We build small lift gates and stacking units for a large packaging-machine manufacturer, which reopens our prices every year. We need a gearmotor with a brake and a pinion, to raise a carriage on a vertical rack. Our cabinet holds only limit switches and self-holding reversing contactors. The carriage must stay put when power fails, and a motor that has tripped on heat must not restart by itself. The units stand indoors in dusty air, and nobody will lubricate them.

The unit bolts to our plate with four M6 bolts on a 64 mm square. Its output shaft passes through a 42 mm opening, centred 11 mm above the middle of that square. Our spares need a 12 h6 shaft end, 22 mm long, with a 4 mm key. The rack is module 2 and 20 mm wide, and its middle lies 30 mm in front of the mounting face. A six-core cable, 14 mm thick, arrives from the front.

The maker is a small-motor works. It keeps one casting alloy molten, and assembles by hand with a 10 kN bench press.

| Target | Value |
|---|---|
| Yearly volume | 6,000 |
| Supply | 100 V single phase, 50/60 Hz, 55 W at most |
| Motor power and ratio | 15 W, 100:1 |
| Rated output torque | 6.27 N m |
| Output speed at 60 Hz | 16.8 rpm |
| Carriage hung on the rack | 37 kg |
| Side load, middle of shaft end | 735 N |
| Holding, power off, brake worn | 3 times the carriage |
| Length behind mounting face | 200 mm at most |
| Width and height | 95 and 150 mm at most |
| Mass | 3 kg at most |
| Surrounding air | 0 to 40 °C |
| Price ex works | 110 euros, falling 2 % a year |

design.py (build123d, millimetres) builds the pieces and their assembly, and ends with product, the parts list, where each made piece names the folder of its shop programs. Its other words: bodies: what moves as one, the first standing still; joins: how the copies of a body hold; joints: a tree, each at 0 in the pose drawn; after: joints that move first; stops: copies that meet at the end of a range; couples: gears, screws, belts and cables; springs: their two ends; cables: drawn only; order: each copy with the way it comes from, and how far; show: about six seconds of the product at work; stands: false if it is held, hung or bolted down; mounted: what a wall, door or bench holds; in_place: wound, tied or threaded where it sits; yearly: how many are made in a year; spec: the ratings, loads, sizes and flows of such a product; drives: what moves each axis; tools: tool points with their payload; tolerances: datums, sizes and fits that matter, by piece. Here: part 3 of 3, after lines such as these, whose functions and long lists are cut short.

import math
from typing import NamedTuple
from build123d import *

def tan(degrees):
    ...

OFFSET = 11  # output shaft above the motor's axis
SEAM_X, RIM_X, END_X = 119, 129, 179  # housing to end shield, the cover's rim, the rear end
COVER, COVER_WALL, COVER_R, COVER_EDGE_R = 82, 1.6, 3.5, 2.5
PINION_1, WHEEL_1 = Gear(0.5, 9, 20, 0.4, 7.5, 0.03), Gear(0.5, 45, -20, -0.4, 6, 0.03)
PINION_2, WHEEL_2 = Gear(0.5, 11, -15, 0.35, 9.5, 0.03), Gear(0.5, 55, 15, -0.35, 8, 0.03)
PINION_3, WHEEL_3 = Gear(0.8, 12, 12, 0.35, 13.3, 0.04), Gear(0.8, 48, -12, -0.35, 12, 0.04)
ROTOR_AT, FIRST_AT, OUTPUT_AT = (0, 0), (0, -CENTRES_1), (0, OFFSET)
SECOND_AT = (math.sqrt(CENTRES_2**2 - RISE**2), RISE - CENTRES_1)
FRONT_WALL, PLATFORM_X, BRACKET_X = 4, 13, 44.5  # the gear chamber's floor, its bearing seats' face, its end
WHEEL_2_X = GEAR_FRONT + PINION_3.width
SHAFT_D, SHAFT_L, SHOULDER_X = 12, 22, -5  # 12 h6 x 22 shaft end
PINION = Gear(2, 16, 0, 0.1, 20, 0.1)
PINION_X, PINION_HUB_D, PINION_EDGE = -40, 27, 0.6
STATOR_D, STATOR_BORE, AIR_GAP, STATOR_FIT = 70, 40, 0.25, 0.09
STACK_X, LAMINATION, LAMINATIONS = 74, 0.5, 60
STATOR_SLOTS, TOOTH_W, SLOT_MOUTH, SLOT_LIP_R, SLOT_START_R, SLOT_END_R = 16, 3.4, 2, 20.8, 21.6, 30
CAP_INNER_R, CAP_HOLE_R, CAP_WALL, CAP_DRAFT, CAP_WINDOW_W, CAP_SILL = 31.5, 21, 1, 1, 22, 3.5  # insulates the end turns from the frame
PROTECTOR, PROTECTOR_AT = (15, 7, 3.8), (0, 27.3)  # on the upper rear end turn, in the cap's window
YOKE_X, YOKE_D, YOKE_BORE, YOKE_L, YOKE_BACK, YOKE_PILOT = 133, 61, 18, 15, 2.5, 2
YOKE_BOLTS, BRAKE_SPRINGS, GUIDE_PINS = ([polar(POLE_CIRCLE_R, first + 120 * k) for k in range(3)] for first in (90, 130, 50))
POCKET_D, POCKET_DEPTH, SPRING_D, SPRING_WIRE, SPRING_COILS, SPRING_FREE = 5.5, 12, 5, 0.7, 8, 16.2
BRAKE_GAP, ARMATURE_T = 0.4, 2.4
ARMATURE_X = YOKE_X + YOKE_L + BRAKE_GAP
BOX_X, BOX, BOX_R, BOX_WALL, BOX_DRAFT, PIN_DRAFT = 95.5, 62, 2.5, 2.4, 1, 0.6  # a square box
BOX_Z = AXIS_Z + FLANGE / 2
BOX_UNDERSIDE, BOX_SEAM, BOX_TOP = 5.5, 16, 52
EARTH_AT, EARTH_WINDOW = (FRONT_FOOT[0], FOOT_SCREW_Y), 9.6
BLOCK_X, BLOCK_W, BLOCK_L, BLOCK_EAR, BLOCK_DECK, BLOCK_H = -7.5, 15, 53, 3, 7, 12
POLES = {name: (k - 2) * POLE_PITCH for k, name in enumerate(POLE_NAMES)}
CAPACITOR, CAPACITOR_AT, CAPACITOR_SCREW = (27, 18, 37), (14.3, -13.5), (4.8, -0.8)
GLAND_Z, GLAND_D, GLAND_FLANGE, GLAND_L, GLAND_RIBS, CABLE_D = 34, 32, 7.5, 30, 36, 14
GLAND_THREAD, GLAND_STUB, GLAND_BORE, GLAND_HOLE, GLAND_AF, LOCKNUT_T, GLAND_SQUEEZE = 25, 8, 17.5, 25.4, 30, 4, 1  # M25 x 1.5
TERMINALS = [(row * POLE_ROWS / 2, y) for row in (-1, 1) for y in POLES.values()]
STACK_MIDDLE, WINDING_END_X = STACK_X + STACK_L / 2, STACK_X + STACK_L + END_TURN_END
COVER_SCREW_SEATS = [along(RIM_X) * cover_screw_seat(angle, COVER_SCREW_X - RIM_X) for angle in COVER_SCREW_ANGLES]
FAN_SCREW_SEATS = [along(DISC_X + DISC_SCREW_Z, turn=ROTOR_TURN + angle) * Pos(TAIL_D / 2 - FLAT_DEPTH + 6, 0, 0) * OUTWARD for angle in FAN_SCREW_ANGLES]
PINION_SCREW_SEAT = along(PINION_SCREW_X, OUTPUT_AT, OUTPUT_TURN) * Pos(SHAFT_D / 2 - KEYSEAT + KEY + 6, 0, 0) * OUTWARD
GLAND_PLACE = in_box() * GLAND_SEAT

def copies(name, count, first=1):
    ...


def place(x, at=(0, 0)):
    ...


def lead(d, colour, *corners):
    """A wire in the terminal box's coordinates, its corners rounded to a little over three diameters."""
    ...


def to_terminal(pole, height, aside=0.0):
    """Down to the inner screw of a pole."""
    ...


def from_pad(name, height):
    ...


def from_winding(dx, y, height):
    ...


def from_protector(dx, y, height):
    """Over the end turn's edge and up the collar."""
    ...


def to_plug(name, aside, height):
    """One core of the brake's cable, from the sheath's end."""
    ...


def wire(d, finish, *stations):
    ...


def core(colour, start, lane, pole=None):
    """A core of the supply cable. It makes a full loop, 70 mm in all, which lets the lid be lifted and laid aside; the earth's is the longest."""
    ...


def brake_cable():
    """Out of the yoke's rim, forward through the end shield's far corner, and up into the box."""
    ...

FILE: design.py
def to_winding():
    """The protector's inner lead, from its end to the windings' common point in the end turn."""
    start = Vector(place(WINDING_END_X + PROTECTOR[2] / 2, (-PROTECTOR[0] / 2, PROTECTOR_AT[1])))
    end = Vector(place(WINDING_END_X - 0.2, (1 - CAP_WINDOW_W / 2, PROTECTOR_AT[1])))
    return wire(THIN_LEAD_D, "black plastic", (start, end - start), (end, end - start))


CORE_D, MOTOR_LEAD_D, THIN_LEAD_D, SHEATH_END, LOOP_AT, LOOP_R = 2.2, 1.6, 1.3, -29, (-14.4, 40.5), 7
CAPACITOR_FRONT, LUG_Y = CAPACITOR_AT[0] - CAPACITOR[0] / 2, EARTH_AT[1] - 5.8
GREY, FRONT, REAR, ABOVE = "#c4c0b0 paint", [-1, 0, 0], [1, 0, 0], [0, 0, 1]
STATOR_STACK, ROTOR_STACK = copies("Stator lamination", LAMINATIONS), copies("Rotor lamination", LAMINATIONS)
GLAND = "cable gland M25 x 1.5 for 9 to 17 mm, polyamide"
GEAR_STEEL, DIE_CAST = "case-hardening steel 16MnCr5", "aluminium A380"


def made(name, material, finish, **more):
    return {name: {"folder": name.lower().replace(" ", "_"), "material": material, "finish": finish, **more}}


def bought(name, what, **more):
    return {name: {"bought": what, **more}}


def put(names, way, travel, **more):
    return {"put": [names] if isinstance(names, str) else names, "from": way, "travel": travel, **more}


def rolled_in(name, gear, at, travel):
    """A helical pinion turns as it enters its wheel."""
    return put(name, REAR, travel, lead=360 / gear.twist, at=place(0, at))


def away(centre, at):
    """Square to the axes, from one shaft toward another."""
    return list(Vector(0, at[0] - centre[0], at[1] - centre[1]).normalized())


def rings(bearing, k=1):
    return [f"{bearing} bearing {ring} ring-{k}" for ring in ("inner", "outer")]


def outward(seat):
    return list(seat.z_axis.direction)


product = {
    "name": "Flange gearmotor 15 W 100:1 with brake and pinion",
    "yearly": 6000,
    "pieces": {
        **made("Housing", DIE_CAST, GREY),
        **made("Centre bracket", DIE_CAST, "aluminium"),
        **made("End shield", DIE_CAST, GREY),
        **made("Rear cover", DIE_CAST, GREY),
        **made("Label", "PET", "#f6e6cc plastic"),
        **made("Output shaft", "steel C45", "steel"),
        **made("Output wheel", GEAR_STEEL, "steel"),
        **made("Pinion", "steel C45", "steel"),
        **made("Second countershaft", GEAR_STEEL, "steel"),
        **made("Second wheel", GEAR_STEEL, "steel"),
        **made("First countershaft", GEAR_STEEL, "steel"),
        **made("First wheel", GEAR_STEEL, "steel"),
        **made("Stator lamination", "electrical steel M400-50A", "steel"),
        **made("Slot liner", "PET", "white plastic"),
        **made("Slot wedge", "PET", "white plastic"),
        **made("Phase paper", "PET", "white plastic"),
        **made("Winding cap", "PBT-GF30 V0", "white plastic"),
        **made("Rotor shaft", GEAR_STEEL, "steel"),
        **made("Rotor lamination", "electrical steel M400-50A", "steel"),
        **made("Rotor cage", DIE_CAST, "aluminium"),
        **made("Bearing plate", "steel DC01", "zinc steel"),
        **made("Brake yoke", "mild steel S235", "zinc steel"),
        **made("Coil bobbin", "PBT-GF30 V0", "black plastic"),
        **made("Brake spring", "spring steel", "steel"),
        **made("Armature", "steel DC01", "zinc steel"),
        **made("Brake lining", "bakelite", "#4a3a2c plastic"),  # a phenolic friction compound, 0.35 to 0.45 dry on steel
        **made("Fan disc", DIE_CAST, "aluminium"),
        **made("Box base", "PBT-GF30 V0", "#57514c plastic"),  # it is clamped on the hot frame
        **made("Box lid", "PC-ABS V0", "#57514c plastic"),
        **made("Box gasket", "foam", "black rubber"),  # closed-cell EPDM foam
        **made("Lid gasket", "rubber EPDM", "black rubber"),
        **made("Rectifier board", "FR4", "green"),
        # the wire is bought; the coils are wound here
        **bought("Main coil", "enamelled copper wire 0.28 mm class E, 290 turns, motor winding 100 V 15 W", material="copper", finish="copper", grams=24),
        **bought("Auxiliary coil", "enamelled copper wire 0.28 mm class E, 290 turns, capacitor winding", material="copper", finish="copper", grams=23),
        **bought("Brake coil", "enamelled copper wire 0.19 mm, 1650 turns, taped, coil 45 V DC 10 W", material="copper", finish="copper", grams=63),
        **bought("Thermal protector", "self-resetting thermal protector 120 C, 250 V 2 A, sleeved, 15 x 7 x 3.8", material="PET", finish="white plastic", grams=2),
        **bought("Output bearing inner ring", "BEARING 6002"),
        **bought("Output bearing outer ring", "BEARING 6002"),
        **bought("Rotor bearing inner ring", "BEARING 608"),
        **bought("Rotor bearing outer ring", "BEARING 608"),
        **bought("First bearing inner ring", "BEARING 624"),
        **bought("First bearing outer ring", "BEARING 624"),
        **bought("Second bearing inner ring", "BEARING 686"),
        **bought("Second bearing outer ring", "BEARING 686"),
        **bought("Needle bearing", "drawn cup needle roller bearing HK 0808, 8 x 12 x 8", material="bearing steel 100Cr6", finish="steel", grams=2.7),
        **bought("Output seal", "radial shaft seal 15 x 25 x 5, with dust lip", material="rubber NBR", finish="black rubber", grams=3),
        **bought("Rotor seal", "radial shaft seal 8 x 18 x 5, with second lip", material="rubber NBR", finish="black rubber", grams=2),
        **bought("O-ring", "ORING 65x1.5", material="rubber NBR"),
        **bought("Wave washer", "wave spring washer for a 608 bearing, 40 N", material="spring steel", finish="blackened steel", grams=0.3, flexible=True),
        **bought("Small thrust washer", "hardened shim washer DIN 988 4 x 8 x 1", material="spring steel", finish="steel", grams=0.3),
        **bought("Large thrust washer", "hardened shim washer DIN 988 8 x 14 x 1", material="spring steel", finish="steel", grams=0.8),
        **bought("Output key", "parallel key DIN 6885 A 4 x 4 x 20", material="steel C45", finish="steel", grams=2.4),
        **bought("Wheel key", "parallel key DIN 6885 A 5 x 5 x 10", material="steel C45", finish="steel", grams=1.8),
        **bought("Dowel", "ISO2338 3x16"),
        **bought("Guide pin", "ISO2338 3x16"),
        **bought("Bracket screw", "ISO7380 M4x20"),
        **bought("Shield screw", "ISO4762 M4x20"),
        **bought("Yoke bolt", "ISO4762 M3x12"),
        **bought("Plate screw", "ISO7045 M3x12"),
        **bought("Cover screw", "ISO7045 M4x12"),
        **bought("Box screw", "ISO7045 M3x8"),
        **bought("Lid screw", "pan head screw JIS B 1111 M3 x 40", material="cold-heading steel C10C", finish="zinc steel", grams=2.2,
                 threads=[{"male": True, "d": 3, "pitch": 0.5, "from": [0, 0, 0], "to": [0, 0, -40]}]),
        **bought("Terminal screw", "ISO7045 M3x5"),
        **bought("Earth screw", "ISO7045 M4x6", finish="brass"),
        **bought("Post screw", "TAPPING 2.9x9.5"),
        **bought("Board screw", "TAPPING 2.2x6.5"),
        **bought("Pinion set screw", "ISO4026 M5x6"),
        **bought("Fan set screw", "ISO4026 M4x6"),
        **bought("Gap nut", "ISO7040 M6"),
        **bought("Insert", "INSERT M3x5"),
        **bought("Washer M3", "ISO7089 M3"),
        **bought("Washer M4", "ISO7089 M4"),
        **bought("Spring washer M3", "spring lock washer DIN 7980 M3", material="spring steel", finish="zinc steel", grams=0.1),
        **bought("Spring washer M4", "spring lock washer DIN 7980 M4", material="spring steel", finish="zinc steel", grams=0.2),
        **bought("Sealing washer", "copper sealing washer DIN 7603 A 4 x 8 x 1", material="copper", finish="copper", grams=0.3),
        **bought("Lead sleeve", "insulating tube 5 x 3, cut to 6", material="silicone", finish="white rubber", grams=0.1),
        **bought("Earth lug", "crimp ring terminal M4, 0.75 mm2", material="copper", finish="tin", grams=0.7),
        **bought("Terminal block", "barrier terminal block, 5 poles at 7.62, 250 V 15 A", material="bakelite", finish="black plastic", grams=12,
                 threads=[{"male": False, "d": 3, "pitch": 0.5, "from": [*at, BLOCK_DECK], "to": [*at, 1]} for at in TERMINALS]),
        **bought("Run capacitor", "motor run capacitor 7 uF 250 V AC, 37 x 27 x 18", material="PBT-GF30 V0", finish="black plastic", grams=23),
        **bought("Brake socket", "keyed header JST B3B-XH-A, 250 V 3 A", material="PA6", finish="white plastic", grams=0.3),
        **bought("Brake plug", "keyed plug JST XHP-3 with two crimp contacts, 250 V 3 A", material="PA6", finish="white plastic", grams=0.3),
        **bought("Gland body", GLAND, material="PA6", finish="#cfc6a8 plastic", grams=11,
                 threads=[{"male": True, "d": GLAND_THREAD, "pitch": 1.5, "from": [0, 0, start], "to": [0, 0, end]} for start, end in ((0, -GLAND_STUB), (GLAND_FLANGE, 19))]),
        **bought("Gland seal", GLAND, material="rubber CR", finish="black rubber", grams=2),
        **bought("Gland cap", GLAND, material="PA6", finish="#cfc6a8 plastic", grams=7,
                 threads=[{"male": False, "d": GLAND_THREAD, "pitch": 1.5, "from": [0, 0, GLAND_FLANGE + 1], "to": [0, 0, GLAND_L - 6]}]),
        **bought("Gland locknut", "locknut M25 x 1.5, 30 across flats, polyamide", material="PA6", finish="#cfc6a8 plastic", grams=1.5,
                 threads=[{"male": False, "d": GLAND_THREAD, "pitch": 1.5, "from": [0, 0, 0], "to": [0, 0, LOCKNUT_T]}]),
    },
    "bodies": {
        "frame": ["Housing-1"],
        "output": ["Output shaft-1", "Output wheel-1", "Pinion-1", "Output key-1", "Wheel key-1", "Pinion set screw-1", "Output bearing inner ring-1"],
        "second countershaft": ["Second countershaft-1", "Second wheel-1", *copies("Second bearing inner ring", 2)],
        "first countershaft": ["First countershaft-1", "First wheel-1", "Small thrust washer-1", *copies("First bearing inner ring", 2)],
        "rotor": ["Rotor shaft-1", *ROTOR_STACK, "Rotor cage-1", *copies("Rotor bearing inner ring", 2), "Fan disc-1", "Brake lining-1", *copies("Fan set screw", 2), "Gap nut-1"],
        "armature": ["Armature-1"],
    },
    "joins": [
        # the stack is clamped on a mandrel and laser-welded along its four grooves, and its rim ground; wound and varnished, it is pressed in cold with about 6 kN
        *[[a, b, "weld"] for a, b in zip(STATOR_STACK, STATOR_STACK[1:])],
        *[[name, "Housing-1", "press"] for name in (*STATOR_STACK, "Output seal-1", "Output bearing outer ring-1")],
        *[[name, "Centre bracket-1", "press"] for name in ("Needle bearing-1", "Dowel-1", "Rotor seal-1")],
        # the stator is dipped in varnish and baked
        *[[liner, STATOR_STACK[0], "glue"] for liner in copies("Slot liner", STATOR_SLOTS)],
        *[[f"Slot wedge-{k + 1}", f"Slot liner-{k + 1}", "glue"] for k in range(STATOR_SLOTS)],
        *[[f"{name}-{k + 1}", f"Slot liner-{4 * k + first}", "glue"] for name, first in (("Main coil", 1), ("Auxiliary coil", 3)) for k in range(4)],
        *[[paper, "Auxiliary coil-1", "glue"] for paper in copies("Phase paper", 2)],
        *[[cap, sheet, "glue"] for cap, sheet in zip(copies("Winding cap", 2), (STATOR_STACK[0], STATOR_STACK[-1]))],
        ["Thermal protector-1", "Main coil-1", "glue"],  # laced to the end turn before the varnish
        *[[name, "Rotor shaft-1", "press"] for name in (*ROTOR_STACK, *copies("Rotor bearing inner ring", 2))],
        *[["Rotor cage-1", name, "overmould"] for name in ROTOR_STACK],
        *[[name, f"{shaft} countershaft-1", "press"] for shaft in ("First", "Second") for name in (f"{shaft} wheel-1", *copies(f"{shaft} bearing inner ring", 2))],
        *[[name, "Output shaft-1", "press"] for name in ("Output wheel-1", "Output bearing inner ring-1", "Output key-1", "Wheel key-1")],
        *[[pin, "Brake yoke-1", "press"] for pin in copies("Guide pin", 3)],
        ["Coil bobbin-1", "Brake yoke-1", "glue"],
        ["Brake coil-1", "Coil bobbin-1", "tie"],  # wound on it, and potted with it in the yoke
        ["Brake lining-1", "Fan disc-1", "glue"],
        ["Lead sleeve-1", "End shield-1", "press"],
        ["Lead sleeve-2", "Box base-1", "press"],
        ["Lid gasket-1", "Box lid-1", "glue"],
        ["Brake socket-1", "Rectifier board-1", "solder"],
        ["Brake plug-1", "Brake socket-1", "press"],
        *[[insert_copy, "Box base-1", "press"] for insert_copy in copies("Insert", 4)],  # the knurled inserts are melted in
        ["Label-1", "Housing-1", "glue"],
    ],
    "joints": [
        # the brake's stroke as set; it grows to 0.8 as the lining wears, and is reset at the gap nut, with the fan disc's set screws eased but still on their flats
        {"name": "brake", "type": "slide", "on": "frame", "moves": "armature", "at": place(ARMATURE_X), "axis": REAR, "range": [-BRAKE_GAP, 0]},
        {"name": "output", "type": "hinge", "on": "frame", "moves": "output", "at": place(PLATFORM_X, OUTPUT_AT), "axis": REAR, "after": {"brake": -BRAKE_GAP}},
        {"name": "second countershaft", "type": "hinge", "on": "frame", "moves": "second countershaft", "at": place(WHEEL_2_X, SECOND_AT), "axis": REAR},
        {"name": "first countershaft", "type": "hinge", "on": "frame", "moves": "first countershaft", "at": place(WHEEL_2_X, FIRST_AT), "axis": REAR},
        {"name": "rotor", "type": "hinge", "on": "frame", "moves": "rotor", "at": place(STACK_MIDDLE), "axis": REAR},
    ],
    "couples": [
        {"follows": "second countershaft", "drive": "output", "ratio": -WHEEL_3.teeth / PINION_3.teeth, "between": ["Second countershaft-1", "Output wheel-1"]},
        {"follows": "first countershaft", "drive": "second countershaft", "ratio": -WHEEL_2.teeth / PINION_2.teeth, "between": ["First countershaft-1", "Second wheel-1"]},
        {"follows": "rotor", "drive": "first countershaft", "ratio": -WHEEL_1.teeth / PINION_1.teeth, "between": ["Rotor shaft-1", "First wheel-1"]},
    ],
    "stops": [
        {"joint": "brake", "at": -BRAKE_GAP, "between": ["Armature-1", "Brake yoke-1"]},
        {"joint": "brake", "at": 0, "between": ["Armature-1", "Brake lining-1"]},
    ],
    "springs": [{"copy": f"Brake spring-{k + 1}", "from": ["frame", place(YOKE_X + YOKE_L - POCKET_DEPTH, at)], "to": ["armature", place(ARMATURE_X, at)]} for k, at in enumerate(BRAKE_SPRINGS)],
    "drives": [{"joint": "output", "by": ["Stator lamination-1", "Rotor cage-1"], "rated": 6.27, "peak": 8.8, "speed": 101, "brake": True}],
    "tools": [{"on": "Pinion-1", "at": place(PINION_X + PINION.width / 2, (PINION.pitch_r, OFFSET)), "payload_kg": 37}],  # what a rack can hang on the pitch circle

    # Supply: 100 V AC, 50/60 Hz, 0.4 A (0.9 A at the start) and 0.15 A for the brake, from the host's fuse, stop button and two-pole reversing contactors,
    # by the six-core cable. Line (black core) comes to terminal L, and goes by the red lead through the thermal protector to the windings' common point.
    # The blue lead brings that point back to terminal 1, so that all on terminal 1 lies behind the protector.
    # Motor: neutral on terminal 2 (white core, black lead) runs it forward, on terminal 3 (red core, grey lead) backward; the run capacitor bridges 2 and 3.
    # Brake: 45 V DC, 0.22 A, from the fused half-wave rectifier between terminal 1 (brown lead) and the neutral on terminal 4 (yellow core, the contactors'
    # second pole), by the keyed plug and the two-core brake cable. With the supply off, or the protector open, the springs apply it.
    # Trip: the brown core takes terminal 1 to the coils of the host's self-holding contactors. When the protector opens they drop out,
    # which parts the brake from the coasting motor, and nothing restarts when it has cooled.
    # Earth: the green core ends on a screw of its own in the housing, on a seat that is masked from the paint.
    "cables": [
        {"d": CABLE_D, "finish": "#45403a rubber", "through": [
            ["frame", [BOX_X + SHEATH_END, 0, BOX_Z + GLAND_Z], [-1, 0, tan(BOX_DRAFT)]], ["frame", [33, 0, BOX_Z + GLAND_Z + 0.6], [-1, 0, 0.04]],
            ["frame", [-2, 0, BOX_Z + GLAND_Z + 4.4], [-1, 0, 0.12]], ["frame", [-75, 0, BOX_Z + GLAND_Z + 9], FRONT]]},
        core("red", (-2.2, 4.4), -8.3, "reverse"),
        core("white", (-2.2, 0.2), -4, "forward"),
        core("brown", (-0.6, 2.6), -0.3, "common"),
        core("black", (2.2, -4), 2.8, "line"),
        core("green", (0.4, 4.8), 5.5),
        core("yellow", (2.2, -0.8), 8.3, "brake"),
        lead(THIN_LEAD_D, "red", *from_protector(1.6, 1.5, 36), *to_terminal("line", 36)),
        to_winding(),
        lead(MOTOR_LEAD_D, "blue", *from_winding(-1.8, 0.8, 29), *to_terminal("common", 29, -0.8)),
        lead(MOTOR_LEAD_D, "black", *from_winding(0.9, -0.5, 47.5), *to_terminal("forward", 47.5, 0.8)),
        lead(MOTOR_LEAD_D, "grey", *from_winding(-0.5, -2, 47), *to_terminal("reverse", 47, 0.8)),
        *[lead(THIN_LEAD_D, "orange", (CAPACITOR_FRONT + 0.1, POLES[pole] - 0.8, 28), *to_terminal(pole, 28, -0.8)) for pole in ("forward", "reverse")],
        lead(THIN_LEAD_D, "brown", *from_pad("line", 31), *to_terminal("common", 31, 0.8)),
        lead(THIN_LEAD_D, "white", *from_pad("neutral", 28), *to_terminal("brake", 28, 1.2)),
        brake_cable(),
        lead(THIN_LEAD_D, "yellow", *to_plug("minus", -0.7, 31)),
        lead(THIN_LEAD_D, "yellow", *to_plug("plus", 0.7, 31)),
    ],
    "order": [
        {"put": ["Housing-1"]},
        {"group": "output", "steps": [
            {"put": ["Output shaft-1"]},
            put("Wheel key-1", outward(PINION_SCREW_SEAT), 10),
            put("Output wheel-1", REAR, 40),
            put(rings("Output"), FRONT, 45),
            put("Large thrust washer-1", REAR, 12)]},
        {"group": "second countershaft", "steps": [
            {"put": ["Second countershaft-1"]},
            put("Second wheel-1", REAR, 25),
            put(rings("Second", 1), FRONT, 8),
            put(rings("Second", 2), REAR, 8)]},
        {"group": "first countershaft", "steps": [
            {"put": ["First countershaft-1"]},
            put("First wheel-1", REAR, 16),
            put("Small thrust washer-1", REAR, 8),
            put(rings("First", 1), FRONT, 8),
            put(rings("First", 2), REAR, 8)]},
        # the three shafts are brought into mesh in a nest, and one gripper sets them in together
        {"group": "train", "steps": [
            {"put": ["@output"]},
            put("@second countershaft", away(OUTPUT_AT, SECOND_AT), 25),
            put("@first countershaft", away(SECOND_AT, FIRST_AT), 25)]},
        put("@train", REAR, 150),  # the empty housing is warmed to 70 C, so that the output bearing's balls bear no pressing force
        put("Output seal-1", FRONT, 30),
        # 25 g of lithium gear grease, a fill for life, go in before the bracket
        {"group": "bracket", "steps": [
            {"put": ["Centre bracket-1"]},
            put(["Needle bearing-1", "Dowel-1"], FRONT, 12),
            put("Rotor seal-1", REAR, 16),
            put("O-ring-1", FRONT, 22)]},
        put("@bracket", REAR, 90),
        put(copies("Sealing washer", 4), REAR, 70),
        put(copies("Bracket screw", 4), REAR, 90),  # these and all set screws get thread-locking compound
        # the closed gearbox is run and leak-tested with a master rotor, before the stator shuts it in
        {"group": "stator", "steps": [
            {"put": STATOR_STACK[:1]},
            *[put(name, REAR, 2) for name in STATOR_STACK[1:]],
            put(copies("Slot liner", STATOR_SLOTS), REAR, 36),
            {"put": copies("Main coil", 4), "in_place": "wound"},
            put("Phase paper-1", FRONT, 12),
            put("Phase paper-2", REAR, 12),
            {"put": copies("Auxiliary coil", 4), "in_place": "wound"},
            put(copies("Slot wedge", STATOR_SLOTS), REAR, 50),
            put("Thermal protector-1", REAR, 6),
            put("Winding cap-1", FRONT, 16),
            put("Winding cap-2", REAR, 20)]},
        put("@stator", REAR, 64),  # its four leads are then drawn up through the housing's hole, in full view
        put("Wave washer-1", REAR, 62),
        {"group": "shield", "steps": [
            {"put": ["End shield-1"]},
            put(rings("Rotor", 2), FRONT, 16),
            put("Bearing plate-1", FRONT, 10),
            put([*copies("Spring washer M3", 2), "Lead sleeve-1"], REAR, 16),
            put(copies("Plate screw", 2), REAR, 20)]},
        {"group": "rotor", "steps": [
            {"put": ROTOR_STACK[:1]},
            *[put(name, REAR, 2) for name in ROTOR_STACK[1:]],
            put("Rotor cage-1", REAR, 40),  # it is cast into the stack on its mandrel
            put("Rotor shaft-1", FRONT, 110),  # the stack is then ground on the shaft's journals, and the rotor balanced at its end rings
            put(rings("Rotor", 1), FRONT, 34),
            put("@shield", REAR, 64)]},  # a sleeve through the shield's hole presses on the bearing's inner ring
        rolled_in("@rotor", PINION_1, ROTOR_AT, 85),  # only the rotor turns as its pinion enters; the shield goes straight
        put(copies("Spring washer M4", 4, 3), REAR, 20),
        put(copies("Shield screw", 4), REAR, 25),
        {"group": "brake field", "steps": [
            {"put": ["Coil bobbin-1"]},
            {"put": ["Brake coil-1"], "in_place": "wound"},
            put("Brake yoke-1", FRONT, 16),
            put(copies("Guide pin", 3), REAR, 12)]},
        put("@brake field", REAR, 46),  # its cable goes through the sleeves before the contacts are clicked into the plug
        put(copies("Spring washer M3", 3, 3), REAR, 40),
        put(copies("Yoke bolt", 3), REAR, 50),
        put(copies("Brake spring", 3), REAR, 42),
        put("Armature-1", REAR, 30),
        {"group": "fan", "steps": [{"put": ["Fan disc-1"]}, put("Brake lining-1", FRONT, 5)]},
        put("@fan", REAR, 28),
        # with the disc pressed down, the set screws are run in to the flats and eased by an eighth of a turn: the disc slides, and holds the shaft against the nut
        *[put(f"Fan set screw-{k + 1}", outward(seat), 30) for k, seat in enumerate(FAN_SCREW_SEATS)],
        put("Gap nut-1", REAR, 10),  # run down against a feeler gauge in the brake's gap; it bears the springs' thrust, and the set screws, tightened last, only the torque
        put("Rear cover-1", REAR, 48),
        *[put(f"{name}-{k + 1}", outward(seat), 16) for k, seat in enumerate(COVER_SCREW_SEATS) for name in ("Washer M4", "Spring washer M4", "Cover screw")],
        put(copies("Box gasket", 2), ABOVE, 10),
        {"group": "base", "steps": [{"put": ["Box base-1"]}, put([*copies("Insert", 4), "Lead sleeve-2"], ABOVE, 16)]},
        put("@base", ABOVE, 10),
        put([*copies("Washer M3", 3), "Earth lug-1"], ABOVE, 22),
        put([*copies("Spring washer M3", 3, 6), "Spring washer M4-7"], ABOVE, 22),
        put([*copies("Box screw", 3), "Earth screw-1"], ABOVE, 26),  # the box's screws take 0.25 N m
        {"group": "rectifier", "steps": [{"put": ["Rectifier board-1"]}, put("Brake socket-1", ABOVE, 5)]},
        put("@rectifier", ABOVE, 15),
        put(["Terminal block-1", "Run capacitor-1"], ABOVE, 15),
        put([*copies("Post screw", 3), *copies("Board screw", 2), *copies("Terminal screw", len(TERMINALS))], ABOVE, 40),
        put("Brake plug-1", ABOVE, 30),
        {"group": "lid", "steps": [
            {"put": ["Box lid-1"]},
            put(["Gland body-1", "Gland seal-1", "Gland cap-1"], outward(GLAND_PLACE), 12),
            {"put": ["Gland locknut-1"], "path": [[10, 0, 0], [0, 0, -36]]},
            put("Lid gasket-1", [0, 0, -1], 5)]},
        put("@lid", ABOVE, 32),  # the cores are screwed down with the lid aside on the cable; their loops fold in under it, and the gland is drawn up last
        put(copies("Spring washer M3", 4, 9), ABOVE, 6),
        put(copies("Lid screw", 4), ABOVE, 44),
        put("Label-1", [0, -1, 0], 10),
        put("Output key-1", outward(PINION_SCREW_SEAT), 10),
        put("Pinion-1", FRONT, 25),
        put("Pinion set screw-1", outward(PINION_SCREW_SEAT), 14),
    ],
    "show": [
        {"move": {"brake": -BRAKE_GAP}, "seconds": 0.2},
        {"move": {"output": 360}, "seconds": 3.6, "steady": True},
        {"move": {"brake": 0}, "seconds": 0.3},
        {"move": {"brake": -BRAKE_GAP}, "seconds": 0.2},
        {"move": {"output": 180}, "seconds": 1.8, "steady": True},
        {"move": {"brake": 0}, "seconds": 0.2},
    ],
    "tolerances": {
        "Housing": {"features": [{"at": [STATOR_D / 2, 0, STACK_MIDDLE], "size": "JS7"}]},
        "Stator lamination": {"features": [{"at": [(STATOR_D + STATOR_FIT) / 2, 0, LAMINATION / 2], "size": "js6"}]},
    },
    "stands": False,
    "mounted": ["Housing-1"],
    "spec": {
        "grams": 2300,
        "size": [END_X - PINION_X, COVER, BOX_Z + BOX_TOP + 1],
        "volts": 100,
        "watts": 55,
        "mates": [["Housing-1", "holes 64"]],
        "loads": [{"joint": "output", "newton_metres": 6.27}, {"on": "Output shaft-1", "newtons": 735, "way": [0, 0, -1], "at": place(SHOULDER_X - SHAFT_L / 2, OUTPUT_AT)}],
    },
}
